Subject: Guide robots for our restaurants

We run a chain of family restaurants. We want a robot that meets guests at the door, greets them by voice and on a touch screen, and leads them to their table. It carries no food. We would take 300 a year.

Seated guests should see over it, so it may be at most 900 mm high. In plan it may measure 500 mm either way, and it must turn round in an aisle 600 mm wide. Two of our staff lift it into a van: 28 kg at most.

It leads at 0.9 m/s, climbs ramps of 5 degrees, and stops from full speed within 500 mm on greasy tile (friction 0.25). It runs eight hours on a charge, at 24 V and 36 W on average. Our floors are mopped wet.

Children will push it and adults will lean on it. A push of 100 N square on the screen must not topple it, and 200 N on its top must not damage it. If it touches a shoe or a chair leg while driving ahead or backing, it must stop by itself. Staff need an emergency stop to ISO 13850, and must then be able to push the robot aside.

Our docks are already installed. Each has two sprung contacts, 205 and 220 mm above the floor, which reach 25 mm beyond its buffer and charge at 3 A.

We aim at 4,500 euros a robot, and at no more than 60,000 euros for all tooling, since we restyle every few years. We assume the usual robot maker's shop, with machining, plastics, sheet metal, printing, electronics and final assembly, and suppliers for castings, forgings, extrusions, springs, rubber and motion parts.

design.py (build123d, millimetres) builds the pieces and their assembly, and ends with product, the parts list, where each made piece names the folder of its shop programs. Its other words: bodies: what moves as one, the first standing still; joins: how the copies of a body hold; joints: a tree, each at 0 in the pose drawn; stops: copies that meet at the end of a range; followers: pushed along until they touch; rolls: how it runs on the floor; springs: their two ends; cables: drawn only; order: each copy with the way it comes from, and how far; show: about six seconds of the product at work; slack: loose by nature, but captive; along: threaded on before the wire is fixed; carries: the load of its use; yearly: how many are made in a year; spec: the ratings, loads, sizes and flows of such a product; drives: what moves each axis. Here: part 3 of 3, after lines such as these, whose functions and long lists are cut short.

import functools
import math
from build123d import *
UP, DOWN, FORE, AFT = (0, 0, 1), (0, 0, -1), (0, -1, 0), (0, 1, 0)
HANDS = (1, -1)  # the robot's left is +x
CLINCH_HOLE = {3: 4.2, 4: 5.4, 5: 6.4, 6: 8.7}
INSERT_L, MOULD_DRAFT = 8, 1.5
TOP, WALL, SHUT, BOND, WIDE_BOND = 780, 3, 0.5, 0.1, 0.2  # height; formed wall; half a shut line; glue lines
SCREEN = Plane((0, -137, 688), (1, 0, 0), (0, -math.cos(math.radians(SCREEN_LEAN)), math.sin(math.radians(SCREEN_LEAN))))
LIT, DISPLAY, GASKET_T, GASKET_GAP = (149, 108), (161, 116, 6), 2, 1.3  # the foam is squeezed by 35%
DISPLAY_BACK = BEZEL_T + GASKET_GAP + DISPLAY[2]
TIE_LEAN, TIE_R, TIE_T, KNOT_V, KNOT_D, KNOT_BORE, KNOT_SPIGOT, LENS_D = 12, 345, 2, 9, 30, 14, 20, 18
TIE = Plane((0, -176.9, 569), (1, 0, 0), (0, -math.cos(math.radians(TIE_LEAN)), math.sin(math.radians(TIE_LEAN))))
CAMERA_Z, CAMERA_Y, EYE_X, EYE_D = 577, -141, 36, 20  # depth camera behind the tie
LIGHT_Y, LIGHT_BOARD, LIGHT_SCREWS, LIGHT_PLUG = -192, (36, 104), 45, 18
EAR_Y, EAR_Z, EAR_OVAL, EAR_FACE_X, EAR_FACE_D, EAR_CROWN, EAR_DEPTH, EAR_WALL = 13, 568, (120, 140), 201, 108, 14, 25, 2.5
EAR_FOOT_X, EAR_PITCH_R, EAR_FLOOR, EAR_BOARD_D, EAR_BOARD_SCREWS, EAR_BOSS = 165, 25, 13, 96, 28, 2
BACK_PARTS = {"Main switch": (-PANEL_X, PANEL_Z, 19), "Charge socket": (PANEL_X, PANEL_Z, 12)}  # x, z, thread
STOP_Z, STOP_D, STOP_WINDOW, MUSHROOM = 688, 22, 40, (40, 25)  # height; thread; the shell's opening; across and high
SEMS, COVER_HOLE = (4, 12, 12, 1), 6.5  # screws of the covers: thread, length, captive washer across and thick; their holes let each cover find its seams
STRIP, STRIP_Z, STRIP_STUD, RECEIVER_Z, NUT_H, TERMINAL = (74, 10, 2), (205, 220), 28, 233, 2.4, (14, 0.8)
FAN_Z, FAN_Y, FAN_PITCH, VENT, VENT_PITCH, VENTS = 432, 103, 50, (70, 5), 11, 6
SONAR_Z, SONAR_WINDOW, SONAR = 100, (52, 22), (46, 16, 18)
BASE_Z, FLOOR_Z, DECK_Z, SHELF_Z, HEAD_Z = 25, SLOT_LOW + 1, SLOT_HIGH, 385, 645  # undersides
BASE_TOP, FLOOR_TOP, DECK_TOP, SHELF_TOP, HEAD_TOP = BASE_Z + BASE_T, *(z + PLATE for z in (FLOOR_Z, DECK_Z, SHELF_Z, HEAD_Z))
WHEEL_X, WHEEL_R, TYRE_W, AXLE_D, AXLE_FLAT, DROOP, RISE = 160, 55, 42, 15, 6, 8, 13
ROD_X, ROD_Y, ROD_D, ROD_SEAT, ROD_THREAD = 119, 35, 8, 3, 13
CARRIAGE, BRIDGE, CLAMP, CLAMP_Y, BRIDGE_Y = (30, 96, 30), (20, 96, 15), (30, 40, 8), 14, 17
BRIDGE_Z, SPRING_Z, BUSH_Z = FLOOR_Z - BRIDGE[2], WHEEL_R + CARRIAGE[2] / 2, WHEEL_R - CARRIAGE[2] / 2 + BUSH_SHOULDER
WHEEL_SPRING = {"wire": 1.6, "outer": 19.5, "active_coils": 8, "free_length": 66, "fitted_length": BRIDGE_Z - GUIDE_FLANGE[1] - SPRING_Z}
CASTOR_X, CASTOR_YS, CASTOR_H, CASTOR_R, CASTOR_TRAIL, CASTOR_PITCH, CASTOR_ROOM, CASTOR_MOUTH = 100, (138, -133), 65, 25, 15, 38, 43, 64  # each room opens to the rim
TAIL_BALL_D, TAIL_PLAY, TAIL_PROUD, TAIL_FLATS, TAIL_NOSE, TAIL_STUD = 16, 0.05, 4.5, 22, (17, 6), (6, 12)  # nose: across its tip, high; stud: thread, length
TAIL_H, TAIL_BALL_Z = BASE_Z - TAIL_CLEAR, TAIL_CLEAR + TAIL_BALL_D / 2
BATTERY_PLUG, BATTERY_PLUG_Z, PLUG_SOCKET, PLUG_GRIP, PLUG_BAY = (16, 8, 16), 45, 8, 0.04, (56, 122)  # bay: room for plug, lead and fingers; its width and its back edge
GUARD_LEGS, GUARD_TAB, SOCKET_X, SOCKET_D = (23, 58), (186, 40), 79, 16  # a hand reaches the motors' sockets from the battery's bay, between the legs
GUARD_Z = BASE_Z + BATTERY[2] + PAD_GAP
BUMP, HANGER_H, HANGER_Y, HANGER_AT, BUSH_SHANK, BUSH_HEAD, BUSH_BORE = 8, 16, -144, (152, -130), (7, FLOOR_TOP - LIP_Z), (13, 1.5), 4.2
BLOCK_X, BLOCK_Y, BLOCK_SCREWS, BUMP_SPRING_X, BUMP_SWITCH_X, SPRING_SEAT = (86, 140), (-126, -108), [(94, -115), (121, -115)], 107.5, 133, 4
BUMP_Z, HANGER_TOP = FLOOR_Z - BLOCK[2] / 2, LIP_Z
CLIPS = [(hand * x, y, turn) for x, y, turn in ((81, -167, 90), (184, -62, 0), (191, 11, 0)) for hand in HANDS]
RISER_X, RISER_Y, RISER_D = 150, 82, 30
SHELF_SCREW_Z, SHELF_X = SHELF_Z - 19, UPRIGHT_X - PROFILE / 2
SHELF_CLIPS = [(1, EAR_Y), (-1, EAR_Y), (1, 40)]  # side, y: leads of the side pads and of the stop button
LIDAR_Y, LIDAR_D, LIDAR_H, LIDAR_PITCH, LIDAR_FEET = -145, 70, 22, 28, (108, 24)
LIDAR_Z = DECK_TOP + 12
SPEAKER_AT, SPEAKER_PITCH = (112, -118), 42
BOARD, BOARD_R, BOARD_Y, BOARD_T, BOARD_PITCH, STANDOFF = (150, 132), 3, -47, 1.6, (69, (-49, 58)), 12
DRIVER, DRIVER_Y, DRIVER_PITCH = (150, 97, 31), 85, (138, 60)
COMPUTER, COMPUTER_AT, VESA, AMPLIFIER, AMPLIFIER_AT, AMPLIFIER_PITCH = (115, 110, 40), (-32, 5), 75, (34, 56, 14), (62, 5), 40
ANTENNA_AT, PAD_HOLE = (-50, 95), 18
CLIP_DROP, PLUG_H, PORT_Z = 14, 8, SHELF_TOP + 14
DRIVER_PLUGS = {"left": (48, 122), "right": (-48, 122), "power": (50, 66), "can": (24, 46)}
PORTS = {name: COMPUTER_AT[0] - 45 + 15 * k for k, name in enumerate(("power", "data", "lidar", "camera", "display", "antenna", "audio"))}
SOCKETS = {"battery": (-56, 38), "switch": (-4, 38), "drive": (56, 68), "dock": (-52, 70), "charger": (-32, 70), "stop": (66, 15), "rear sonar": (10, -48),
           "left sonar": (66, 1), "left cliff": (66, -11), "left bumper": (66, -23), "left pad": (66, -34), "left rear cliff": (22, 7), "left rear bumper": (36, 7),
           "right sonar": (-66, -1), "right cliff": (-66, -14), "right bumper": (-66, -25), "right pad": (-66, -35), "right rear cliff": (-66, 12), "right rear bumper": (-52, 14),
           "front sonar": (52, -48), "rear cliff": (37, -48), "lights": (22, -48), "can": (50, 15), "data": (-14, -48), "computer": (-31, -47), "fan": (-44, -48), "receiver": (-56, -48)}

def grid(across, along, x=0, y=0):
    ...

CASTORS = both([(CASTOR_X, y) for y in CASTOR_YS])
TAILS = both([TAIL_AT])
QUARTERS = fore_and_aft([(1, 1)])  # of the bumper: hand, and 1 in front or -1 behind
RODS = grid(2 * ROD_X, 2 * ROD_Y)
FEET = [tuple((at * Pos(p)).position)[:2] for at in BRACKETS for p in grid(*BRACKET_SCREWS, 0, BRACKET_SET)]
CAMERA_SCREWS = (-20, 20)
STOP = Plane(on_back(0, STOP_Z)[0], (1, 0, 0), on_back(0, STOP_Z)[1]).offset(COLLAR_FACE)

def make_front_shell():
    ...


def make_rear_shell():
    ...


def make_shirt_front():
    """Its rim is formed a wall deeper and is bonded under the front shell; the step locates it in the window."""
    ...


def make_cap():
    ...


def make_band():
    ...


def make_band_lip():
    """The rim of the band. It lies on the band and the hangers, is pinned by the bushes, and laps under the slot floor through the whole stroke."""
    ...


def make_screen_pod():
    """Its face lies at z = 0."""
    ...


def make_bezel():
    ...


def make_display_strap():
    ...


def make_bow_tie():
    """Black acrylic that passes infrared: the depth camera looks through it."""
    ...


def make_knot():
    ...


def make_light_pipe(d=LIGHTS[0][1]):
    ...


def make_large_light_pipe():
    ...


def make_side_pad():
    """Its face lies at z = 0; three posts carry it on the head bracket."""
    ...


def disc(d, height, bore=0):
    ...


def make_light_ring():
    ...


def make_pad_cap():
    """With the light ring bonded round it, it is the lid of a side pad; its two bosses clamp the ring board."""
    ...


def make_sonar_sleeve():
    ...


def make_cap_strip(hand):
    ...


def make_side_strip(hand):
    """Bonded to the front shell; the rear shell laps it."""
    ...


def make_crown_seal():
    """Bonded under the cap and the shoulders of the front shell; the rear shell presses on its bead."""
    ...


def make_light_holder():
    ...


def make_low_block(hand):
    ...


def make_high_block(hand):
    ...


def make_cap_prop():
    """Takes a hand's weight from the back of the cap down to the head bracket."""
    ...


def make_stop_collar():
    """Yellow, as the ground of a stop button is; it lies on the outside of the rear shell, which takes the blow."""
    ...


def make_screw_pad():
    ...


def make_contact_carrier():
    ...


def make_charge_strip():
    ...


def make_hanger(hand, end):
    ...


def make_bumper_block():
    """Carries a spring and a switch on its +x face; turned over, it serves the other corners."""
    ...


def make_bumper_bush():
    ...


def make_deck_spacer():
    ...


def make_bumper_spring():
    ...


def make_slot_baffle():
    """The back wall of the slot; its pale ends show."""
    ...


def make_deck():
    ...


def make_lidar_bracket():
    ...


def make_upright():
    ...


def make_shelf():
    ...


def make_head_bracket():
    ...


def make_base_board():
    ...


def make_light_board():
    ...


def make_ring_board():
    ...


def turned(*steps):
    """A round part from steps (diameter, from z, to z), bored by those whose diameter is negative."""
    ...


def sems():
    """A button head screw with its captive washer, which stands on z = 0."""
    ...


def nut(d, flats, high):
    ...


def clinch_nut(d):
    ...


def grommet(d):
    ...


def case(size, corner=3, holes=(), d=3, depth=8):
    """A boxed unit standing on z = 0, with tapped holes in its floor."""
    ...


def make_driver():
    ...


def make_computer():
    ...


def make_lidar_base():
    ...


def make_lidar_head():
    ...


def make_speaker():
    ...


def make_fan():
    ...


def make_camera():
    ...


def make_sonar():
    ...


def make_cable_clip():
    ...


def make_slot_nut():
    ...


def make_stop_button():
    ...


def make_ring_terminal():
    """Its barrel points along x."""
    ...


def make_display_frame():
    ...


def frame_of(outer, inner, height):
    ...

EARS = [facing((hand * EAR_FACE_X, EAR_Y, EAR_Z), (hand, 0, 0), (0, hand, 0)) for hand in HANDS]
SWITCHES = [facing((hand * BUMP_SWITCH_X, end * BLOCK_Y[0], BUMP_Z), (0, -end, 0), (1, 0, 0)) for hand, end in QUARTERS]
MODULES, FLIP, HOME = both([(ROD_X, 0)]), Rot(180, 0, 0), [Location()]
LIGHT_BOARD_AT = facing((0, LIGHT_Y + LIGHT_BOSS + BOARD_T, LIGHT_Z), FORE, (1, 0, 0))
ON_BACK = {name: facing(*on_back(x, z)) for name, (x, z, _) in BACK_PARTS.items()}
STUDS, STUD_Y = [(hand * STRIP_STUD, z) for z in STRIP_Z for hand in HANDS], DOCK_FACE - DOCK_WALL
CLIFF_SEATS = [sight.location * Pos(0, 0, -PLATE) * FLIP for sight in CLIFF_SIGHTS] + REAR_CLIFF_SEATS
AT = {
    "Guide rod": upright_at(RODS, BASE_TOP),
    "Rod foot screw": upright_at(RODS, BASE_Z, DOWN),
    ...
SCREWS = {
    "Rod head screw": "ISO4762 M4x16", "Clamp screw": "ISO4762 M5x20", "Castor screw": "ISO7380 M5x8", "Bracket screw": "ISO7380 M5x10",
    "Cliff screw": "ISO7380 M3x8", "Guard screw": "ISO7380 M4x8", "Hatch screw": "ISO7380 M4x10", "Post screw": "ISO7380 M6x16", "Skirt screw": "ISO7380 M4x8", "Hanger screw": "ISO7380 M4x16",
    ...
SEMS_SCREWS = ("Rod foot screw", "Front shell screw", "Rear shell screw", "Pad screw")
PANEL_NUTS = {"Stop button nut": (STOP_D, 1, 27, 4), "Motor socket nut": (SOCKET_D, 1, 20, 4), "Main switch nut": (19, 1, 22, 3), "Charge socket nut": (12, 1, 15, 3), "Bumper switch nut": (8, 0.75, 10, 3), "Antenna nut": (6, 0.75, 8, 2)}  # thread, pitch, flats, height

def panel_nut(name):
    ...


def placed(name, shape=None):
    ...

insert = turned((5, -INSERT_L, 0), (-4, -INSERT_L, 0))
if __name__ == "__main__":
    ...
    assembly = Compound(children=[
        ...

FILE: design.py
        Location() * make_slot_baffle(),  # Slot baffle-1
        Location() * make_band(),  # Band-1
        *placed("Band lip", make_band_lip()),  # Band lip
        Location() * make_hanger(1, 1),  # Left hanger-1
        Location() * make_hanger(-1, 1),  # Right hanger-1
        Location() * make_hanger(1, -1),  # Left rear hanger-1
        Location() * make_hanger(-1, -1),  # Right rear hanger-1
        *placed("Sonar sleeve", make_sonar_sleeve()),  # Sonar sleeve
        *placed("Sonar", make_sonar()),  # Sonar
        *placed("Hanger insert", insert),  # Hanger insert
        *placed("Bumper bush", make_bumper_bush()),  # Bumper bush
        *placed("Hanger screw"),  # Hanger screw
        *placed("Bumper spring", make_bumper_spring()),  # Bumper spring
        *placed("Bumper block", make_bumper_block()),  # Bumper block
        *placed("Bumper switch", turned((8, -26, 0), (10, 0, 2), (6, 2, 7), (-3.06, -BUMP - 1, 7))),  # Bumper switch
        *placed("Switch plunger", disc(3, BLOCK_Y[0] - HANGER_Y)),  # Switch plunger
        *placed("Bumper switch nut", panel_nut("Bumper switch nut")),  # Bumper switch nut
        *placed("Block screw"),  # Block screw
        *placed("Cable clip", make_cable_clip()),  # Cable clip
        *placed("Clip screw"),  # Clip screw
        *placed("Baffle nut", clinch_nut(3)),  # Baffle nut
        *placed("Baffle screw"),  # Baffle screw
        *placed("Grommet", grommet(RISER_D)),  # Grommet
        *placed("Bridge screw"),  # Bridge screw
        *placed("Deck spacer", make_deck_spacer()),  # Deck spacer
        Location() * make_deck(),  # Deck-1
        *placed("Deck bolt"),  # Deck bolt
        *placed("Deck nut", clinch_nut(3)),  # Deck nut
        *placed("Deck screw"),  # Deck screw
        *placed("Standoff", disc(CLINCH_HOLE[3], STANDOFF, 3)),  # Standoff
        *placed("Base board", make_base_board()),  # Base board
        *placed("Board screw"),  # Board screw
        *placed("Motor driver", make_driver()),  # Motor driver
        *placed("Loudspeaker", make_speaker()),  # Loudspeaker
        *placed("Lidar bracket", make_lidar_bracket()),  # Lidar bracket
        *placed("Lidar base", make_lidar_base()),  # Lidar base
        *placed("Lidar head", make_lidar_head()),  # Lidar head
        *placed("Lidar screw"),  # Lidar screw

        *placed("Upright", make_upright()),  # Upright
        *placed("Upright screw"),  # Upright screw
        *placed("Slot nut", make_slot_nut()),  # Slot nut
        Location() * make_shelf(),  # Shelf-1
        *placed("Shelf screw"),  # Shelf screw
        *placed("Computer", make_computer()),  # Computer
        *placed("Computer screw"),  # Computer screw
        *placed("Amplifier", case(AMPLIFIER, 2, [(0, hand * AMPLIFIER_PITCH / 2) for hand in HANDS])),  # Amplifier
        *placed("Amplifier screw"),  # Amplifier screw
        *placed("Fan", make_fan()),  # Fan
        *placed("Fan screw"),  # Fan screw
        Location() * make_head_bracket(),  # Head bracket-1
        *placed("Depth camera", make_camera()),  # Depth camera
        *placed("Camera screw"),  # Camera screw
        *placed("Antenna", turned((6, -10, 0), (10, 0, 12), (8, 12, 50))),  # Antenna
        *placed("Antenna nut", panel_nut("Antenna nut")),  # Antenna nut
        *placed("Pad grommet", grommet(PAD_HOLE)),  # Pad grommet
        *placed("Lug nut", clinch_nut(4)),  # Lug nut
        Location() * make_front_shell(),  # Front shell-1
        Location() * make_low_block(1),  # Left low block-1
        Location() * make_low_block(-1),  # Right low block-1
        Location() * make_high_block(1),  # Left high block-1
        Location() * make_high_block(-1),  # Right high block-1
        *placed("Shell insert", insert),  # Shell insert
        *placed("Front shell screw", sems()),  # Front shell screw
        Location() * make_shirt_front(),  # Shirt front-1
        Location() * make_cap(),  # Cap-1
        Location() * make_cap_prop(),  # Cap prop-1
        SCREEN.location * make_cap_strip(1),  # Left cap strip-1
        SCREEN.location * make_cap_strip(-1),  # Right cap strip-1
        Location() * make_side_strip(1),  # Left side strip-1
        Location() * make_side_strip(-1),  # Right side strip-1
        Location() * make_crown_seal(),  # Crown seal-1
        Location() * make_light_holder(),  # Light holder-1
        *placed("Screen pod", make_screen_pod()),  # Screen pod
        *placed("Bezel", make_bezel()),  # Bezel
        *placed("Display gasket", frame_of(DISPLAY[:2], (LIT[0] + 1, LIT[1] + 1), GASKET_T)),  # Display gasket
        *placed("Display frame", make_display_frame()),  # Display frame
        *placed("Display glass", case((LIT[0] + 2, LIT[1] + 2, 1), 0.5)),  # Display glass
        *placed("Display strap", make_display_strap()),  # Display strap
        *placed("Strap screw"),  # Strap screw
        *placed("Bow tie", make_bow_tie()),  # Bow tie
        *placed("Knot", make_knot()),  # Knot
        *placed("Lens", disc(LENS_D - 0.2, 1)),  # Lens
        *placed("Light pipe", make_light_pipe()),  # Light pipe
        *placed("Large light pipe", make_large_light_pipe()),  # Large light pipe
        *placed("Light board", make_light_board()),  # Light board
        *placed("Light board screw"),  # Light board screw
        *placed("Side pad", make_side_pad()),  # Side pad
        *placed("Pad insert", insert),  # Pad insert
        *placed("Pad screw", sems()),  # Pad screw
        *placed("Ring board", make_ring_board()),  # Ring board
        *placed("Ring board screw"),  # Ring board screw
        *placed("Light ring", make_light_ring()),  # Light ring
        *placed("Pad cap", make_pad_cap()),  # Pad cap
        Location() * make_rear_shell(),  # Rear shell-1
        *placed("Screw pad", make_screw_pad()),  # Screw pad
        *placed("Rear shell screw", sems()),  # Rear shell screw
        Location() * make_stop_collar(),  # Stop collar-1
        *placed("Stop button", make_stop_button()),  # Stop button
        *placed("Stop button nut", panel_nut("Stop button nut")),  # Stop button nut
        *placed("Main switch", turned((19, -28, 0), (22, 0, 1.8), (15, 1.8, 2.6))),  # Main switch
        *placed("Main switch nut", panel_nut("Main switch nut")),  # Main switch nut
        *placed("Charge socket", turned((12, -18, 0), (15, 0, 1.8), (-5.6, -9, 2), (2.1, -10, 0))),  # Charge socket
        *placed("Charge socket nut", panel_nut("Charge socket nut")),  # Charge socket nut
        Location() * make_contact_carrier(),  # Contact carrier-1
        *placed("Charge strip", make_charge_strip()),  # Charge strip
        *placed("Strip stud", disc(3, 12)),  # Strip stud
        *placed("Strip nut", nut(3, 5.5, NUT_H)),  # Strip nut
        *placed("Ring terminal", make_ring_terminal()),  # Ring terminal
        *placed("Dock receiver", turned((8, -10, 0), (10, 0, 1.5))),  # Dock receiver
    ])


# ---------------------------------------------------------------- the product
def copies(name, *picks):
    return [f"{name}-{k}" for k in picks or range(1, len(AT.get(name, HOME)) + 1)]


def put(name, *picks, way=1, travel=None):
    """Steps for copies of a piece: from a direction, or along their own z (1) or against it (-1)."""
    steps, travel = {}, travel or (float(SCREWS[name].split("x")[-1]) + 1 if name in SCREWS else 20)
    for copy in copies(name, *picks):
        place = AT.get(name, HOME)[int(copy.rpartition("-")[2]) - 1]
        come = Plane(place).z_dir * way if way in HANDS else Vector(way)
        steps.setdefault(tuple(round(v, 5) + 0.0 for v in come), []).append(copy)
    return [{"put": names, "from": list(come), "travel": travel} for come, names in steps.items()]


def unit(names, way, travel):
    return [{"put": names, "from": list(way), "travel": travel}]


def group(name, first, steps, way, travel):
    """Built aside on its first piece, then put in."""
    return [{"group": name, "steps": [{"put": [first]}] + steps}] + unit(["@" + name], way, travel)


def lead(d, points, start="frame", finish="black rubber"):
    """A cable through corner points, bent at more than three diameters; its first end lies on body start."""
    points = [Vector(*p) for p in points]
    ways = [(b - a).normalized() for a, b in zip(points, points[1:])]
    stations = [(points[0], ways[0])]
    for corner, before, after in zip(points[1:], ways, ways[1:]):
        back = 3.2 * d * math.tan(math.radians(before.get_angle(after)) / 2)
        stations += [(corner - before * back, before), (corner + after * back, after)]
    stations.append((points[-1], ways[-1]))
    return {"d": d, "finish": finish, "through": [[start if k == 0 else "frame", [round(v, 2) for v in p], [round(v, 4) for v in way]] for k, (p, way) in enumerate(stations)]}


def to_plug(name, z, pin=0):
    """Comes down on a plug of the base board from height z; pin: how far from its middle."""
    x, y = SOCKETS[name]
    return [(x - pin, y + BOARD_Y, height) for height in (z, DECK_Z + STANDOFF + BOARD_T + 2)]


def to_driver(name, z):
    return [(*DRIVER_PLUGS[name], z), (*DRIVER_PLUGS[name], DECK_TOP + DRIVER[2] + PLUG_H)]


def from_port(name, y):
    return [(PORTS[name], COMPUTER_AT[1] - COMPUTER[1] / 2 - PLUG_H, PORT_Z), (PORTS[name], y, PORT_Z)]


def riser(hand, lane, low, high):
    """Up through both grommets of one side."""
    return [(hand * (RISER_X + lane[0]), RISER_Y + lane[1], z) for z in (low, high)]


def down_clip(hand, y):
    """Down through a saddle on the side of the shelf."""
    return [(hand * (SHELF_X + CLIP_DROP), y, SHELF_SCREW_Z + dz) for dz in (45, -35)]


def behind(place, *depths):
    return [tuple((place * Pos(0, 0, -depth)).position) for depth in depths]


def side_leads(hand, side):
    flip = lambda *points: [(hand * x, y, z) for x, y, z in points]
    clip, sonar, k = FLOOR_Z - CLIP_DROP, AT["Sonar"][1 if hand > 0 else 2], hand < 0
    (_, front, _), (near, first, _), (far, _, _) = CLIPS[::2]
    return [
        lead(6, flip((ROD_X - CARRIAGE[0] / 2 - 2, 0, WHEEL_R), (75, 0, WHEEL_R), (75, -40, WHEEL_R), (SOCKET_X, -40, GUARD_Z - 13), (SOCKET_X, -16, GUARD_Z - 13)), side + " carriage"),
        lead(6, flip((SOCKET_X, SOCKET_D / 2, GUARD_Z + 10), (76, 40, GUARD_Z + 10), (76, RISER_Y + 8, 104)) + riser(hand, (0, 8), 104, 245) + to_driver(side, 245)),
        lead(3, behind(sonar, SONAR[2], SONAR[2] + 16) + flip((96, -135, 100), (96, front, clip), (58, front, clip), (58, RISER_Y + 4, 119))
             + riser(hand, (-7, 4), 119, 212) + flip((130, 62, 212), (128, 0, 215)) + to_plug(side + " sonar", 215), "bumper"),
        lead(3, behind(CLIFF_SEATS[k], -12, -26) + flip((140, -30, 226)) + to_plug(side + " cliff", 226)),
        lead(3, behind(CLIFF_SEATS[3 + k], -12, -36) + riser(hand, (7, 4), 90, 218) + flip((178, 55, 218), (150, 10, 244)) + to_plug(side + " rear cliff", 244)),
        lead(2.5, behind(SWITCHES[k], 26, 40) + flip((near, -86, clip), (near, first + 12, clip), (far, -10, clip), (far, 68, clip))
             + riser(hand, (7, -4), clip, 208) + flip((150, -20, 208), (95, -36, 208)) + to_plug(side + " bumper", 208)),
        lead(2.5, behind(SWITCHES[2 + k], 26, 44) + riser(hand, (0, 0), BUMP_Z, 228) + flip((131, 62, 228), (100, 40, 236)) + to_plug(side + " rear bumper", 236)),
        lead(3, behind(EARS[k], EAR_FLOOR + 4, EAR_FACE_X - 143) + flip((143, EAR_Y, 470)) + down_clip(hand, EAR_Y) + to_plug(side + " pad", 265)),
        lead(2.5, [(AMPLIFIER_AT[0] + 8 * hand, -10, z) for z in (SHELF_TOP + AMPLIFIER[2], 445)] + flip((90, -108, 445), (*SPEAKER_AT, 300), (*SPEAKER_AT, DECK_TOP + 24)), finish="red plastic")]


# Supply rails
#   battery, 25.2 V (29.4 full), 15 Ah, 14 A peak: the pack's own fuse and protection, battery plug and lead, fuse F1 of 15 A with a clamping diode, main switch.
#     The dock strips and the socket charge it with 3 A through a diode each, which keeps them dead until then, and fuse F2 of 5 A.
#     The controller reads the strips' voltage and stops when they touch. A plug in the socket opens its contact, which lies in the return of all relay coils.
#   drive, 25.2 V, 2 x 2 A rated and 2 x 6 A peak at 0.9 m/s: relays K1 and K2 of 16 A in series, drive lead, motor driver, and to each hub motor
#     one lead (phases, Hall sensors, encoder) with its plug under the battery guard. K1 and K3 charge the driver through 22 ohm (1.3 A); K2 then closes, and K3 opens.
#     The controller reads the driver's supply after each relay has moved, and so finds a welded contact.
#     The stop button has two contacts. One takes away the driver's run signal, which goes with the CAN lead, and the driver brakes for 1.2 s. The other
#     feeds all three coils, which drop 1.4 s later; K1 then empties the driver into 2.2 ohm (13 A), and the robot can be pushed.
#   12 V, 3 A, from the base board: computer, fan, ring boards. The computer feeds lidar, camera, display and amplifier by USB.
#   5 V, 1 A, from the base board: sonars, cliff sensors, dock receiver, chest lights.  3.3 V: controller, inertial unit, CAN, the four bumper switches.
# Within 600 of what lidar or sonars see it creeps at 0.1 m/s, and stops 4.3 after a bumper switch has opened, inside the stroke.
# It backs only at that creep, and by 300 at most; for more it turns on the spot. Standing, each wheel holds with 1 Nm, so that a hard push rolls it away.
# Each lead ends in a keyed plug. On the base board each socket has its name; battery, switch, drive, stop, CAN, data, computer, dock and charger each have a kind of their own.
CABLES = side_leads(1, "left") + side_leads(-1, "right") + [
    # the battery's two-core lead hangs free as far as the grommet, so that the pack comes down through the hatch before it is unplugged
    lead(7, behind(AT["Battery plug"][0], -BATTERY_PLUG[2], -42) + [(0, 110, 92), (-80, 125, 92), (-105, RISER_Y - 8, 88)] + riser(-1, (0, -8), 88, 262) + to_plug("battery", 262), finish="red plastic"),
    lead(3, behind(AT["Sonar"][0], SONAR[2], SONAR[2] + 20) + [(45, -160, 112), (45, -60, 116), (45, 78, 116), (80, 78, 94)]
         + riser(1, (-7, -4), 94, 220) + [(136, 20, 222), (90, -20, 232)] + to_plug("front sonar", 232), "bumper"),
    lead(3, behind(AT["Sonar"][3], SONAR[2], SONAR[2] + 16) + [(-60, 160, 104), (-110, 104, 111), (-118, RISER_Y - 4, 111)] + riser(-1, (-7, -4), 111, 220) + [(-136, 10, 222)] + to_plug("rear sonar", 222), "bumper"),
    lead(3, behind(CLIFF_SEATS[2], -12, -48) + [(60, 150, 80), (150, 105, 82)] + riser(1, (0, -8), 82, 238) + [(138, 20, 238)] + to_plug("rear cliff", 238)),
    lead(6, to_plug("drive", 245)[::-1] + to_driver("power", 245), finish="red plastic"),
    lead(3, to_plug("can", 230)[::-1] + to_driver("can", 230)),
    # the leads of the rear shell lie in loops, so that it stands 250 behind the robot while they are plugged
    lead(6, behind(ON_BACK["Main switch"], 28, 58) + [(-44, 110, 365), (-76, 40, 365), (-60, -50, 365)] + to_plug("switch", 310), finish="red plastic"),
    lead(4, behind(ON_BACK["Charge socket"], 18, 45) + [(40, 120, 365), (30, -20, 365)] + to_plug("charger", 320), finish="red plastic"),
    *(lead(2.5, [(TERMINAL[0] - STRIP_STUD, STUD_Y - 4.5, z), (-3, STUD_Y - 4.5, z), (-3, 155 + k * 10, z), (-16 - 6 * k, 135, 345 + 5 * k)]
           + to_plug("dock", 345 + 5 * k, 4 * k - 2), finish=("red plastic", "black rubber")[k]) for k, z in enumerate(STRIP_Z)),
    lead(2.5, behind(AT["Dock receiver"][0], 10, 26) + [(4, 135, 368), (-20, -72, 368), (-60, -72, 270)] + to_plug("receiver", 230)),
    lead(4, behind(STOP.location, 36, 52) + [(-18, 140, 655), (-40, 138, 480), (45, 135, 480), (70, 90, 590), (75, SHELF_CLIPS[2][1], 590)] + down_clip(*SHELF_CLIPS[2]) + to_plug("stop", 275), finish="yellow plastic"),
    lead(3, behind(LIGHT_BOARD_AT * Pos(0, LIGHT_PLUG), 2, 35) + to_plug("lights", 285)),
    lead(2.5, [(20, FAN_Y + 12, z) for z in (FAN_Z - 30, 310)] + to_plug("fan", 235)),
    lead(4, from_port("power", -90) + [(PORTS["power"], -90, 320)] + to_plug("computer", 250), finish="red plastic"),
    lead(4, from_port("data", -90) + [(PORTS["data"], -90, 330)] + to_plug("data", 260)),
    lead(4, from_port("lidar", -96) + [(PORTS["lidar"], -96, 330), (0, LIDAR_Y + 28, 250), (0, LIDAR_Y + 28, LIDAR_Z)]),
    lead(4, from_port("camera", -96) + [(-38, -96, CAMERA_Z), (-38, CAMERA_Y, CAMERA_Z)]),
    lead(5, from_port("display", -88) + [(PORTS["display"], -88, 480), (-46, -88, 560)] + behind(SCREEN.location * Pos(-44, 0), 58, DISPLAY_BACK + 12)),
    lead(2, from_port("antenna", -84) + [(PORTS["antenna"], -84, 480), (*ANTENNA_AT, 560), (*ANTENNA_AT, HEAD_TOP - 10)]),
    lead(3, from_port("audio", -84) + [(AMPLIFIER_AT[0], y, SHELF_TOP + 8) for y in (-84, AMPLIFIER_AT[1] - AMPLIFIER[1] / 2)]),
]

WHITE, GREY, BLACK, BLACK_COAT = "#f1f0e8 plastic", "#c6c8c7 plastic", "black plastic", "black paint"
STEEL, SHEET, BAR = "mild steel S235", "aluminium 5052-H32", "aluminium 6061-T6"
HANGER_NAMES = ["Left hanger", "Right hanger", "Left rear hanger", "Right rear hanger"]
CAP_STRIPS = ["Left cap strip", "Right cap strip"]
MADE = {
    "Front shell": ("ABS", WHITE), "Rear shell": ("ABS", WHITE), "Shirt front": ("ABS", "#cfd1d0 plastic"), "Cap": ("ABS", "#e8e9e6 plastic"), "Band": ("ABS", WHITE),
    "Bevel ring": ("ABS", "#b4b8b8 plastic"), "Skirt": ("ABS", "#2b2d33 plastic"), "Screen pod": ("ABS", "#e6e7e4 plastic"), "Bezel": ("acrylic", BLACK), "Bow tie": ("acrylic", "#1d1d1f plastic"),
    "Knot": ("ABS", BLACK), "Light pipe": ("acrylic", "#ffffff plastic"), "Large light pipe": ("acrylic", "#f6f8ee plastic"), "Side pad": ("ABS", WHITE),
    "Light ring": ("acrylic", "#f4f8ff plastic"), "Pad cap": ("ABS", "#dcdedb plastic"), "Sonar sleeve": ("ABS", GREY), "Display strap": (SHEET, "aluminium"),
    **dict.fromkeys(("Screw pad", "Band lip", *CAP_STRIPS), ("ABS", WHITE)), **dict.fromkeys(("Castor bracket", "Battery guard", "Battery hatch"), (STEEL, "zinc steel")),
    **dict.fromkeys(("Light holder", "Left low block", "Right low block", "Left high block", "Right high block", "Cap prop"), ("PA12", "grey plastic")), "Stop collar": ("PA12", "yellow plastic"),
    **dict.fromkeys(HANGER_NAMES, ("PA12", BLACK)), "Contact carrier": ("ABS", BLACK), "Bumper block": (BAR, "aluminium"),
    "Charge strip": ("brass C260", "nickel"), "Bumper bush": ("brass C360", "nickel"), "Base plate": (STEEL, BLACK_COAT),
    "Carriage": (BAR, "aluminium"), "Axle clamp": (BAR, "aluminium"), "Bridge": (BAR, "aluminium"), "Guide rod": ("hardened shaft steel", "steel"), "Spring guide": (BAR, "aluminium"),
    "Wheel spring": ("spring steel", "steel"), "Bumper spring": ("stainless steel 304", "steel"), "Base post": ("free-cutting steel 11SMnPb30", "zinc steel"), "Deck spacer": (BAR, "black anodised aluminium"),
    "Slot floor": (STEEL, BLACK_COAT), "Slot baffle": (SHEET, "#dde2e2 paint"), "Deck": (SHEET, BLACK_COAT), "Lidar bracket": (SHEET, "aluminium"), "Upright": ("aluminium 6063-T6", "aluminium"),
    "Shelf": (SHEET, "aluminium"), "Head bracket": (SHEET, "aluminium"), "Base board": ("FR4", "green plastic"), "Light board": ("FR4", "green plastic"), "Ring board": ("FR4", "white plastic")}


def bought(name, finish, grams, material="ABS", threads=()):
    return {"bought": name, "finish": finish, "material": material, "grams": grams} | ({"threads": list(threads)} if threads else {})


def thread(d, pitch, start, end, male=False, at=(0, 0)):
    return {"male": male, "d": d, "pitch": pitch, "from": [*at, start], "to": [*at, end]}


HUB = "hub servo motor 110 mm, 24 V 100 W, 2 Nm at 5 A, 5 Nm peak, with Hall sensors, 1024-line encoder, sealed bearings 6902 and solid tyre, IP54"
CASTOR, SCANNER = "swivel plate castor 50 mm, ball race, 40 kg", "2D lidar 360 degrees, 12 m, with brushless scan motor, 5 V 2 W, USB"
BALL_CASTOR = f"stainless ball castor (ball transfer unit), ball {TAIL_BALL_D}, hexagon {TAIL_FLATS}, {TAIL_H} high, stud M{TAIL_STUD[0]} x {TAIL_STUD[1]} with locking patch, 25 kg ball down"
SCREEN_UNIT, LIMIT = "touch display 7.2 inch, 5 V 3 W, HDMI and USB", "plunger limit switch M8, normally closed, opens at 1.5 of its 10 mm of travel"
BOUGHT = {
    "Hub axle": bought(HUB, "steel", 85, "steel C45"), "Hub stator": bought(HUB, "copper", 640, "electrical steel M270-35A"), "Hub bearing": bought(HUB, "steel", 17, "bearing steel 100Cr6"),
    "Hub rotor": bought(HUB, BLACK_COAT, 520, STEEL), "Hub cover": bought(HUB, BLACK_COAT, 60, "aluminium A380"), "Tyre": bought(HUB, "grey rubber", 135, "rubber"),
    "Castor plate": bought(CASTOR, "zinc steel", 65, STEEL), "Castor fork": bought(CASTOR, "zinc steel", 50, STEEL), "Castor wheel": bought(CASTOR, "grey plastic", 42, "PA6"),
    "Tail castor": bought(BALL_CASTOR, "steel", 42, "stainless steel 420", [thread(TAIL_STUD[0], 1, 0, TAIL_STUD[1], True)]), "Tail ball": bought(BALL_CASTOR, "steel", 17, "stainless steel 420"),
    "Slide bush": bought("sealed linear ball bearing LM8LUU, 8 x 15 x 45", "steel", 31, "bearing steel 100Cr6"), "Stop washer": bought("rubber washer 7.5 x 15 x 3", "black rubber", 1, "rubber NBR"),
    "Motor socket": bought("keyed panel socket M16, 3 x 10 A and 9 signal poles", BLACK, 8, "PA6", [thread(SOCKET_D, 1, 0, 8, True)]),
    "Motor plug": bought("keyed angled push-pull plug, 3 x 10 A and 9 signal poles", BLACK, 10, "PA6"), "Battery plug": bought("keyed two-pole plug XT60, 30 A", "yellow plastic", 6, "PA6"),
    **dict.fromkeys(("Left side strip", "Right side strip"), bought("PVC joint strip, T 16 x 2, cut to 300", WHITE, 14, "PVC")),
    "Bevel tape": bought("double-sided acrylic foam tape 12 x 2.3, cut to 1360", "grey foam", 27, "foam"),
    "Crown seal": bought("self-adhesive sealing strip 16 x 2 with a bead, cut to 600", "grey rubber", 24, "rubber EPDM"),
    **dict.fromkeys(SEMS_SCREWS, bought("button head screw M4x12 with captive washer 12 x 1", "zinc steel", 2.3, "bolt steel 23MnB4", [thread(SEMS[0], 0.7, 0, SEMS[3] - SEMS[1], True)])),
    "Battery": bought("lithium-ion battery 24 V 15 Ah, 7S6P, in a closed case, with fuse, protection board, thermistor and socket", "#2458a8 plastic", 2900),
    "Battery pad": bought("self-adhesive foam pad 100 x 90 x 6", "black foam", 3, "foam"),
    "Cliff sensor": bought("infrared time-of-flight range sensor 5 V, 2 m, beam of 3 degrees", BLACK, 5), "Sonar": bought("sealed ultrasonic range sensor 5 V, oblong face 46 x 16", "#b9bab4 plastic", 16),
    "Bumper switch": bought(LIMIT, BLACK, 8, threads=[thread(8, 0.75, 0, -26, True)]), "Switch plunger": bought(LIMIT, "steel", 1, "stainless steel 303"),
    "Cable clip": bought("screw-on cable saddle, eye 8", BLACK, 2, "PA6"), "Grommet": bought("snap grommet 30 x 25 for 3 mm sheet", "black rubber", 3, "rubber"),
    "Pad grommet": bought("snap grommet 18 x 13 for 3 mm sheet", "black rubber", 1, "rubber"),
    "Motor driver": bought("two-channel servo driver 24 V, 2 x 15 A, CAN", "black anodised aluminium", 410, BAR), "Loudspeaker": bought("loudspeaker 50 mm, 4 ohm 3 W", BLACK_COAT, 85, STEEL),
    "Lidar base": bought(SCANNER, BLACK, 120, threads=[thread(3, 0.5, 0, 7, at=p) for p in grid(LIDAR_PITCH, LIDAR_PITCH)]), "Lidar head": bought(SCANNER, BLACK, 60),
    "Slot nut": bought("slot nut M5 for 20 mm profile", "zinc steel", 2, STEEL, [thread(5, 0.8, -0.4, -5.2)]),
    "Computer": bought("navigation computer 12 V 15 W, Wi-Fi, VESA 75", "dark grey paint", 620, BAR, [thread(4, 0.7, 0, 8, at=p) for p in grid(VESA, VESA)]),
    "Amplifier": bought("USB audio amplifier module 5 V, 2 x 3 W", "aluminium", 30, BAR, [thread(3, 0.5, 0, 8, at=(0, hand * AMPLIFIER_PITCH / 2)) for hand in HANDS]),
    "Fan": bought("fan 60 x 25, 12 V 1 W", BLACK, 55, "PBT-GF30"),
    "Depth camera": bought("depth camera 5 V 2 W, USB", BLACK, 70, BAR, [thread(3, 0.5, 0, 7, at=(x, 0)) for x in CAMERA_SCREWS]),
    "Antenna": bought("Wi-Fi stub antenna with bulkhead thread", BLACK, 10, threads=[thread(6, 0.75, 0, -10, True)]),
    "Display frame": bought(SCREEN_UNIT, "zinc steel", 210, STEEL), "Display glass": bought(SCREEN_UNIT, "#c3d7ff plastic", 45, "glass"),
    "Display gasket": bought("adhesive foam frame 161 x 116 x 2", "black foam", 1, "foam"), "Lens": bought("cover glass 18 x 1", "#14161c plastic", 1, "glass"),
    "Stop button": bought("emergency stop button 22 mm, mushroom 40, latching, two normally closed contacts, 30 V 2 A", "red plastic", 40, threads=[thread(STOP_D, 1, 0, -14, True)]),
    "Main switch": bought("latching push switch 19 mm, 36 V 20 A", "steel", 25, "stainless steel 303", [thread(19, 1, 0, -14, True)]),
    "Charge socket": bought("DC socket 12 mm with a break contact, 30 V 5 A", "steel", 10, "brass C360", [thread(12, 1, 0, -12, True)]),
    "Ring terminal": bought("crimp ring terminal M3, 1.5 mm2", "tin", 0.6, "copper"),
    "Dock receiver": bought("infrared receiver 5 V in a panel holder, 8 mm", BLACK, 2),
    **{name: bought(f"panel nut M{d} x {pitch}", "steel", round(0.007 * (flats ** 2 - 0.9 * d ** 2) * high, 1), "brass C360", [thread(d, pitch, 0, high)]) for name, (d, pitch, flats, high) in PANEL_NUTS.items()},
    **{name: {"bought": size} for name, size in SCREWS.items()},
    **dict.fromkeys(("Hanger insert", "Pad insert", "Shell insert"), {"bought": f"INSERT M4x{INSERT_L}"}), **dict.fromkeys(("Baffle nut", "Deck nut", "Cliff nut"), {"bought": "CLINCH M3"}),
    **dict.fromkeys(("Lug nut", "Guard nut"), {"bought": "CLINCH M4"}), "Castor nut": {"bought": "CLINCH M5"}, "Tail nut": {"bought": "CLINCH M6"},
    "Standoff": {"bought": f"STANDOFF M3x{STANDOFF}"}, "Strip stud": {"bought": "STUD M3x12"}, "Strip nut": {"bought": "ISO4032 M3"},
    "Skirt screw": {"bought": SCREWS["Skirt screw"], "finish": "blackened steel"}}
SIDES = list(zip((1, 2), HANDS, ("left", "right")))
CORNERS = list(zip((1, 2, 3, 4), CASTORS))
BLOCKS = [f"{side} {level} block" for level in ("low", "high") for side in ("Left", "Right")]
BUMPERS = [(k + 1, *QUARTERS[k], side) for k, side in enumerate(("left", "right", "left rear", "right rear"))]
SEAMS = {"Shirt front": ("Front shell",), **dict.fromkeys(CAP_STRIPS, ("Front shell", "Shirt front", "Cap")), "Crown seal": ("Cap", "Front shell"),
         "Left side strip": ("Front shell",), "Right side strip": ("Front shell",)}
BRACKET_NUTS = [[nut, f"Castor bracket-{k % len(FEET) // 4 + 1}", "press"] for k, nut in enumerate(copies("Castor nut"))]


def joined(how, names, others):
    """Each copy with its own partner, or in equal shares."""
    return [[name, others[k * len(others) // len(names)], how] for k, name in enumerate(names)]


def carriage(k, hand, side):
    return group(side + " carriage", f"Carriage-{k}", put("Slide bush", 2 * k - 1, 2 * k, travel=30), UP, 100)


def wheel(k, hand, side):
    return unit([f"{name}-{k}" for name in ("Hub axle", "Hub stator", "Hub rotor", "Hub cover", "Tyre")] + copies("Hub bearing", 2 * k - 1, 2 * k), DOWN, 100)


def castor_bracket(k):
    return group(f"castor bracket {k}", f"Castor bracket-{k}", unit([nut for nut, bracket, _ in BRACKET_NUTS if bracket.endswith(str(k))], UP, 10), UP, 70)


def side_pad(k, hand, side):
    steps = put("Pad insert", *range(3 * k - 2, 3 * k + 1)) + put("Ring board", k) + group(side + " lid", f"Pad cap-{k}", put("Light ring", k), (hand, 0, 0), 20)
    return group(side + " pad", f"Side pad-{k}", steps + put("Ring board screw", 2 * k - 1, 2 * k), (hand, 0, 0), 45)


def bumper_block(k, hand, end, side):
    return group(side + " bumper block", f"Bumper block-{k}", unit([f"Bumper switch-{k}", f"Switch plunger-{k}"], (0, -end, 0), 30) + put("Bumper switch nut", k), (0, end, 0), 20)


SCREEN_OUT = tuple(SCREEN.z_dir)
ORDER = [{"put": ["Base plate-1"]}] + put("Tail nut") + put("Guide rod") + put("Rod foot screw") + put("Stop washer", 1, 2, 3, 4, travel=100) + carriage(*SIDES[0]) + carriage(*SIDES[1])
ORDER += put("Stop washer", 5, 6, 7, 8, way=UP) + put("Wheel spring", travel=55) + put("Spring guide", travel=50) + put("Bridge") + put("Rod head screw", travel=25)
ORDER += [step for k, _ in CORNERS for step in castor_bracket(k)] + put("Bracket screw") + put("Cliff sensor", 3, 4, 5) + put("Cliff screw", *range(5, 11))
ORDER += group("guard", "Battery guard-1", put("Guard nut") + put("Battery pad") + put("Motor socket", way=DOWN) + put("Motor socket nut"), UP, 110) + put("Guard screw")
ORDER += put("Base post") + put("Post screw")
ORDER += group("floor", "Slot floor-1", put("Baffle nut") + put("Slot baffle") + put("Baffle screw") + put("Grommet", 1, 2) + put("Cable clip", *range(1, 7), way=-1) + put("Clip screw", *range(1, 7))
               + group("bumper", "Band-1", put("Sonar sleeve", way=-1) + put("Sonar", way=-1) + [step for name, way in zip(HANGER_NAMES, (AFT, AFT, FORE, FORE)) for step in put(name, way=way)]
                       + put("Hanger insert") + put("Band lip") + put("Bevel tape", way=DOWN) + put("Bevel ring", way=DOWN), DOWN, 30)
               + put("Bumper bush") + put("Hanger screw") + put("Bumper spring", travel=10) + [step for corner in BUMPERS for step in bumper_block(*corner)] + put("Block screw"), UP, 100)
ORDER += put("Bridge screw") + put("Deck spacer")
ORDER += group("deck", "Deck-1", put("Deck nut") + put("Cliff nut", travel=10) + put("Lug nut", 1, 2) + put("Standoff", way=DOWN) + put("Grommet", 3, 4) + put("Cliff sensor", 1, 2) + put("Cliff screw", 1, 2, 3, 4)
               + group("lidar", "Lidar bracket-1", unit(["Lidar base-1", "Lidar head-1"], DOWN, 20) + put("Lidar screw", 1, 2, 3, 4), UP, 40) + put("Lidar screw", 5, 6, 7, 8)
               + put("Loudspeaker") + put("Motor driver") + put("Deck screw") + put("Base board") + put("Board screw") + put("Upright") + put("Upright screw", 1, 2, 3, 4), UP, 40)
ORDER += put("Deck bolt") + put("Slot nut", way=UP, travel=290)
ORDER += group("shelf", "Shelf-1", put("Fan") + put("Fan screw") + put("Computer") + put("Computer screw") + put("Amplifier") + put("Amplifier screw")
               + put("Cable clip", 7, 8, 9, way=-1) + put("Clip screw", 7, 8, 9), UP, 300) + put("Shelf screw", travel=20)
ORDER += group("head", "Head bracket-1", put("Lug nut", 3, 4) + put("Pad grommet") + put("Depth camera") + put("Camera screw") + put("Antenna") + put("Antenna nut"), UP, 110) + put("Upright screw", 5, 6, 7, 8)
# The shirt front is located by its step, the cap by the stems of its strips, the pod by its pins, the tie by the knot, and the light holder by the light pipes.
ORDER += group("front", "Front shell-1", put("Shirt front", way=-SCREEN.z_dir, travel=320) + [step for name in BLOCKS + ["Left side strip", "Right side strip"] for step in put(name, way=AFT, travel=100)]
               + [step for name in CAP_STRIPS for step in put(name, way=-SCREEN.z_dir, travel=30)] + put("Cap", way=SCREEN_OUT, travel=30) + put("Crown seal", way=DOWN) + put("Cap prop", way=DOWN)
               + put("Shell insert") + group("pod", "Screen pod-1", put("Bezel"), SCREEN_OUT, 30)
               + put("Display gasket", way=-1, travel=60) + unit(["Display frame-1", "Display glass-1"], -SCREEN.z_dir, 60) + put("Display strap", travel=50) + put("Strap screw")
               + group("tie", "Bow tie-1", put("Knot") + put("Lens"), TIE.z_dir, 20)
               + group("lights", "Light holder-1", put("Light pipe", way=-1) + put("Large light pipe", way=-1) + put("Light board", way=-1) + put("Light board screw"), AFT, 20), FORE, 380)
ORDER += put("Front shell screw") + side_pad(*SIDES[0]) + side_pad(*SIDES[1]) + put("Pad screw")
ORDER += group("back", "Rear shell-1", put("Screw pad", way=-1) + [step for name in BACK_PARTS for step in put(name, travel=40) + put(name + " nut", travel=40)]
               + put("Stop collar", way=AFT) + put("Stop button", travel=45) + put("Stop button nut", travel=40)
               + group("contacts", "Contact carrier-1", [step for k in (1, 2) for step in group(f"strip {k}", f"Charge strip-{k}", put("Strip stud", 2 * k - 1, 2 * k, way=-1), AFT, 15)]
                       + put("Strip nut", 1, 2, 3, 4) + put("Ring terminal") + put("Strip nut", 5, 6) + put("Dock receiver"), FORE, 40), AFT, 200) + put("Rear shell screw")
# What wears goes in last, from below, with the robot on a stand; it is plugged and changed the same way.
ORDER += put("Skirt", way=DOWN, travel=70) + put("Skirt screw") + wheel(*SIDES[0]) + wheel(*SIDES[1]) + put("Axle clamp", travel=40) + put("Clamp screw", travel=40)
ORDER += [{"put": [f"Motor plug-{k}"], "path": [[0, 0, -15], [-hand * 45, 0, 0], [0, 0, -100]]} for k, hand, _ in SIDES]  # through the empty bay of the battery
ORDER += [step for k, _ in CORNERS for step in unit([f"Castor {part}-{k}" for part in ("plate", "fork", "wheel")], DOWN, 60)] + put("Castor screw", travel=45)
ORDER += [step for k, _, _ in SIDES for step in unit([f"Tail castor-{k}", f"Tail ball-{k}"], DOWN, 20)]
ORDER += group("battery", "Battery-1", put("Battery plug"), DOWN, 100) + put("Battery hatch", way=DOWN, travel=30) + put("Hatch screw")

product = {
    "name": "Restaurant guide robot",
    "yearly": 300,
    "pieces": {name: {"folder": name.lower().replace(" ", "_"), "material": material, "finish": finish} for name, (material, finish) in MADE.items()} | BOUGHT,
    "bodies": {"frame": ["Base plate-1"],
               **{side + " carriage": [f"{name}-{k}" for name in ("Carriage", "Axle clamp", "Hub axle", "Hub stator")] + copies("Slide bush", 2 * k - 1, 2 * k)
                  + copies("Clamp screw", 2 * k - 1, 2 * k) + copies("Hub bearing", 2 * k - 1, 2 * k) for k, _, side in SIDES},
               **{side + " wheel": [f"{name}-{k}" for name in ("Hub rotor", "Hub cover", "Tyre")] for k, _, side in SIDES},
               **{f"fork {k}": [f"Castor fork-{k}"] for k, _ in CORNERS}, **{f"castor {k}": [f"Castor wheel-{k}"] for k, _ in CORNERS},
               **{side + " tail ball": [f"Tail ball-{k}"] for k, _, side in SIDES},
               "scanner": ["Lidar head-1"],
               "bumper": [copy for name in ["Band", "Band lip", "Bevel tape", "Bevel ring", "Sonar sleeve", "Sonar", "Hanger insert", "Bumper bush", "Hanger screw"] + HANGER_NAMES for copy in copies(name)],
               **{side + " plunger": [f"Switch plunger-{k}"] for k, _, _, side in BUMPERS}},
    "joins": joined("press", copies("Stop washer"), copies("Guide rod") * 2) + joined("glue", copies("Slide bush"), copies("Carriage"))  # with retaining compound
    + joined("press", copies("Motor plug"), copies("Motor socket")) + joined("press", copies("Battery plug"), copies("Battery"))  # their contacts grip
    + BRACKET_NUTS + joined("press", copies("Tail nut"), ["Base plate-1"]) + joined("press", copies("Guard nut"), ["Battery guard-1"])
    + joined("press", copies("Baffle nut"), ["Slot floor-1"]) + joined("press", copies("Deck nut") + copies("Cliff nut") + copies("Standoff"), ["Deck-1"])
    + joined("press", copies("Shell insert"), [name + "-1" for name in BLOCKS + ["Cap prop"]]) + joined("press", copies("Lug nut"), ["Deck-1", "Head bracket-1"]) + joined("press", copies("Strip stud"), copies("Charge strip"))
    + joined("press", copies("Hanger insert"), [name + "-1" for name in HANGER_NAMES]) + joined("press", copies("Pad insert"), copies("Side pad"))
    + joined("glue", [name + "-1" for name in BLOCKS], ["Front shell-1"]) + joined("glue", copies("Screw pad"), ["Rear shell-1"])
    + [[strip + "-1", cover + "-1", "glue"] for strip, covers in SEAMS.items() for cover in covers]
    + joined("glue", [name + "-1" for name in ("Light holder", "Screen pod", "Bow tie")], ["Shirt front-1"])
    + joined("glue", copies("Light pipe") + copies("Large light pipe"), ["Light holder-1"]) + joined("glue", [name + "-1" for name in HANGER_NAMES] + copies("Sonar sleeve"), ["Band-1"])
    + joined("glue", [name + "-1" for name in HANGER_NAMES], ["Band lip-1"])
    + joined("glue", copies("Sonar"), copies("Sonar sleeve"))  # bedded in silicone, which seals them and is cut to change one
    + joined("glue", copies("Pad cap"), copies("Light ring"))
    + [[a + "-1", b + "-1", "glue"] for a, b in (("Cap prop", "Cap"), ("Band lip", "Band"), ("Bevel tape", "Band"), ("Bevel ring", "Bevel tape"), ("Bezel", "Screen pod"), ("Display gasket", "Bezel"), ("Knot", "Bow tie"), ("Lens", "Knot"),
                                                 ("Stop collar", "Rear shell"), ("Contact carrier", "Rear shell"), ("Dock receiver", "Contact carrier"), ("Battery pad", "Battery guard"))],

    "joints": [{"name": side + " suspension", "type": "slide", "on": "frame", "moves": side + " carriage", "at": [hand * ROD_X, 0, WHEEL_R], "axis": UP, "range": [-DROOP, RISE]} for _, hand, side in SIDES]
    + [{"name": side + " wheel", "type": "hinge", "on": side + " carriage", "moves": side + " wheel", "at": [hand * WHEEL_X, 0, WHEEL_R], "axis": [1, 0, 0]} for _, hand, side in SIDES]
    + [{"name": f"swivel {k}", "type": "hinge", "on": "frame", "moves": f"fork {k}", "at": [x, y, CASTOR_H - 8], "axis": UP} for k, (x, y) in CORNERS]
    + [{"name": f"castor {k}", "type": "hinge", "on": f"fork {k}", "moves": f"castor {k}", "at": [x, y + CASTOR_TRAIL, CASTOR_R], "axis": [1, 0, 0]} for k, (x, y) in CORNERS]
    + [{"name": side + " tail ball", "type": "ball", "on": "frame", "moves": side + " tail ball", "at": [*TAILS[k - 1], TAIL_BALL_Z], "axis": [1, 0, 0], "slack": True} for k, _, side in SIDES]
    + [{"name": "scan", "type": "hinge", "on": "frame", "moves": "scanner", "at": [0, LIDAR_Y, LIDAR_Z - LIDAR_H - 5], "axis": UP},
       {"name": "bump", "type": "slide", "on": "frame", "moves": "bumper", "at": [0, 0, FLOOR_Z], "axis": AFT, "range": [-BUMP, BUMP]}]
    + [{"name": side + " plunger", "type": "slide", "on": "frame", "moves": side + " plunger", "at": [hand * BUMP_SWITCH_X, end * (BLOCK_Y[0] - 4), BUMP_Z], "axis": [0, end, 0], "range": [0, BUMP + 1]}
       for _, hand, end, side in BUMPERS],
    "stops": [{"joint": side + " suspension", "at": at, "between": pair} for k, _, side in SIDES
              for at, pair in ((RISE, [f"Slide bush-{2 * k - 1}", f"Stop washer-{2 * k + 3}"]), (-DROOP, [f"Carriage-{k}", f"Stop washer-{2 * k - 1}"]))]
    + [{"joint": "bump", "at": at, "between": ["Bumper bush-1", "Slot floor-1"]} for at in (-BUMP, BUMP)],
    "followers": [{"joint": side + " plunger", "between": [f"Switch plunger-{k}", HANGER_NAMES[k - 1] + "-1"], "toward": -1} for k, _, _, side in BUMPERS],
    "springs": [{"copy": f"Wheel spring-{k + 1}", "from": [("left" if x > 0 else "right") + " carriage", [x, y, SPRING_Z]], "to": ["frame", [x, y, SPRING_Z + WHEEL_SPRING["fitted_length"]]]} for k, (x, y) in enumerate(RODS)]
    + [{"copy": f"Bumper spring-{k}", "from": ["bumper", [hand * BUMP_SPRING_X, end * (HANGER_Y - SPRING_SEAT), BUMP_Z]], "to": ["frame", [hand * BUMP_SPRING_X, end * (BLOCK_Y[0] + SPRING_SEAT), BUMP_Z]]}
       for k, hand, end, _ in BUMPERS],
    "rolls": {"along": FORE, "wheels": [[side + " wheel", f"Tyre-{k}"] for k, _, side in SIDES] + [[f"castor {k}", f"Castor wheel-{k}"] for k, _ in CORNERS]},
    "drives": [{"joint": side + " wheel", "by": [f"Hub stator-{k}", f"Hub rotor-{k}"], "rated": 2, "peak": 5, "speed": 940} for k, _, side in SIDES]
    + [{"joint": "scan", "by": ["Lidar base-1", "Lidar head-1"], "rated": 0.01, "peak": 0.02, "speed": 3600}],
    "cables": CABLES,
    "order": ORDER,
    "show": [{"light": True, "move": {"scan": 720}, "seconds": 1},
             {"move": {"roll": 900, "scan": 2520}, "seconds": 2.5},
             {"move": {"roll": 950, "scan": 2880}, "seconds": 0.7},
             {"move": {"roll": 950 + BUMP, "bump": BUMP, "scan": 3240}, "seconds": 0.4},
             {"move": {"roll": 880, "bump": 0, "scan": 3960, **{f"swivel {k}": math.copysign(180, x) for k, (x, _) in CORNERS}}, "seconds": 1},
             {"move": {"roll": 740, "scan": 5040}, "seconds": 1.4}],
    "carries": [{"on": ["Cap-1"], "newtons": 200}],  # a guest leans on its head
    "spec": {"grams": 24700, "size": [440, None, TOP], "volts": 24, "watts": 36, "run_hours": 8,
             "loads": [{"on": "Display glass-1", "newtons": 100, "way": list(-SCREEN.z_dir)}]},
}
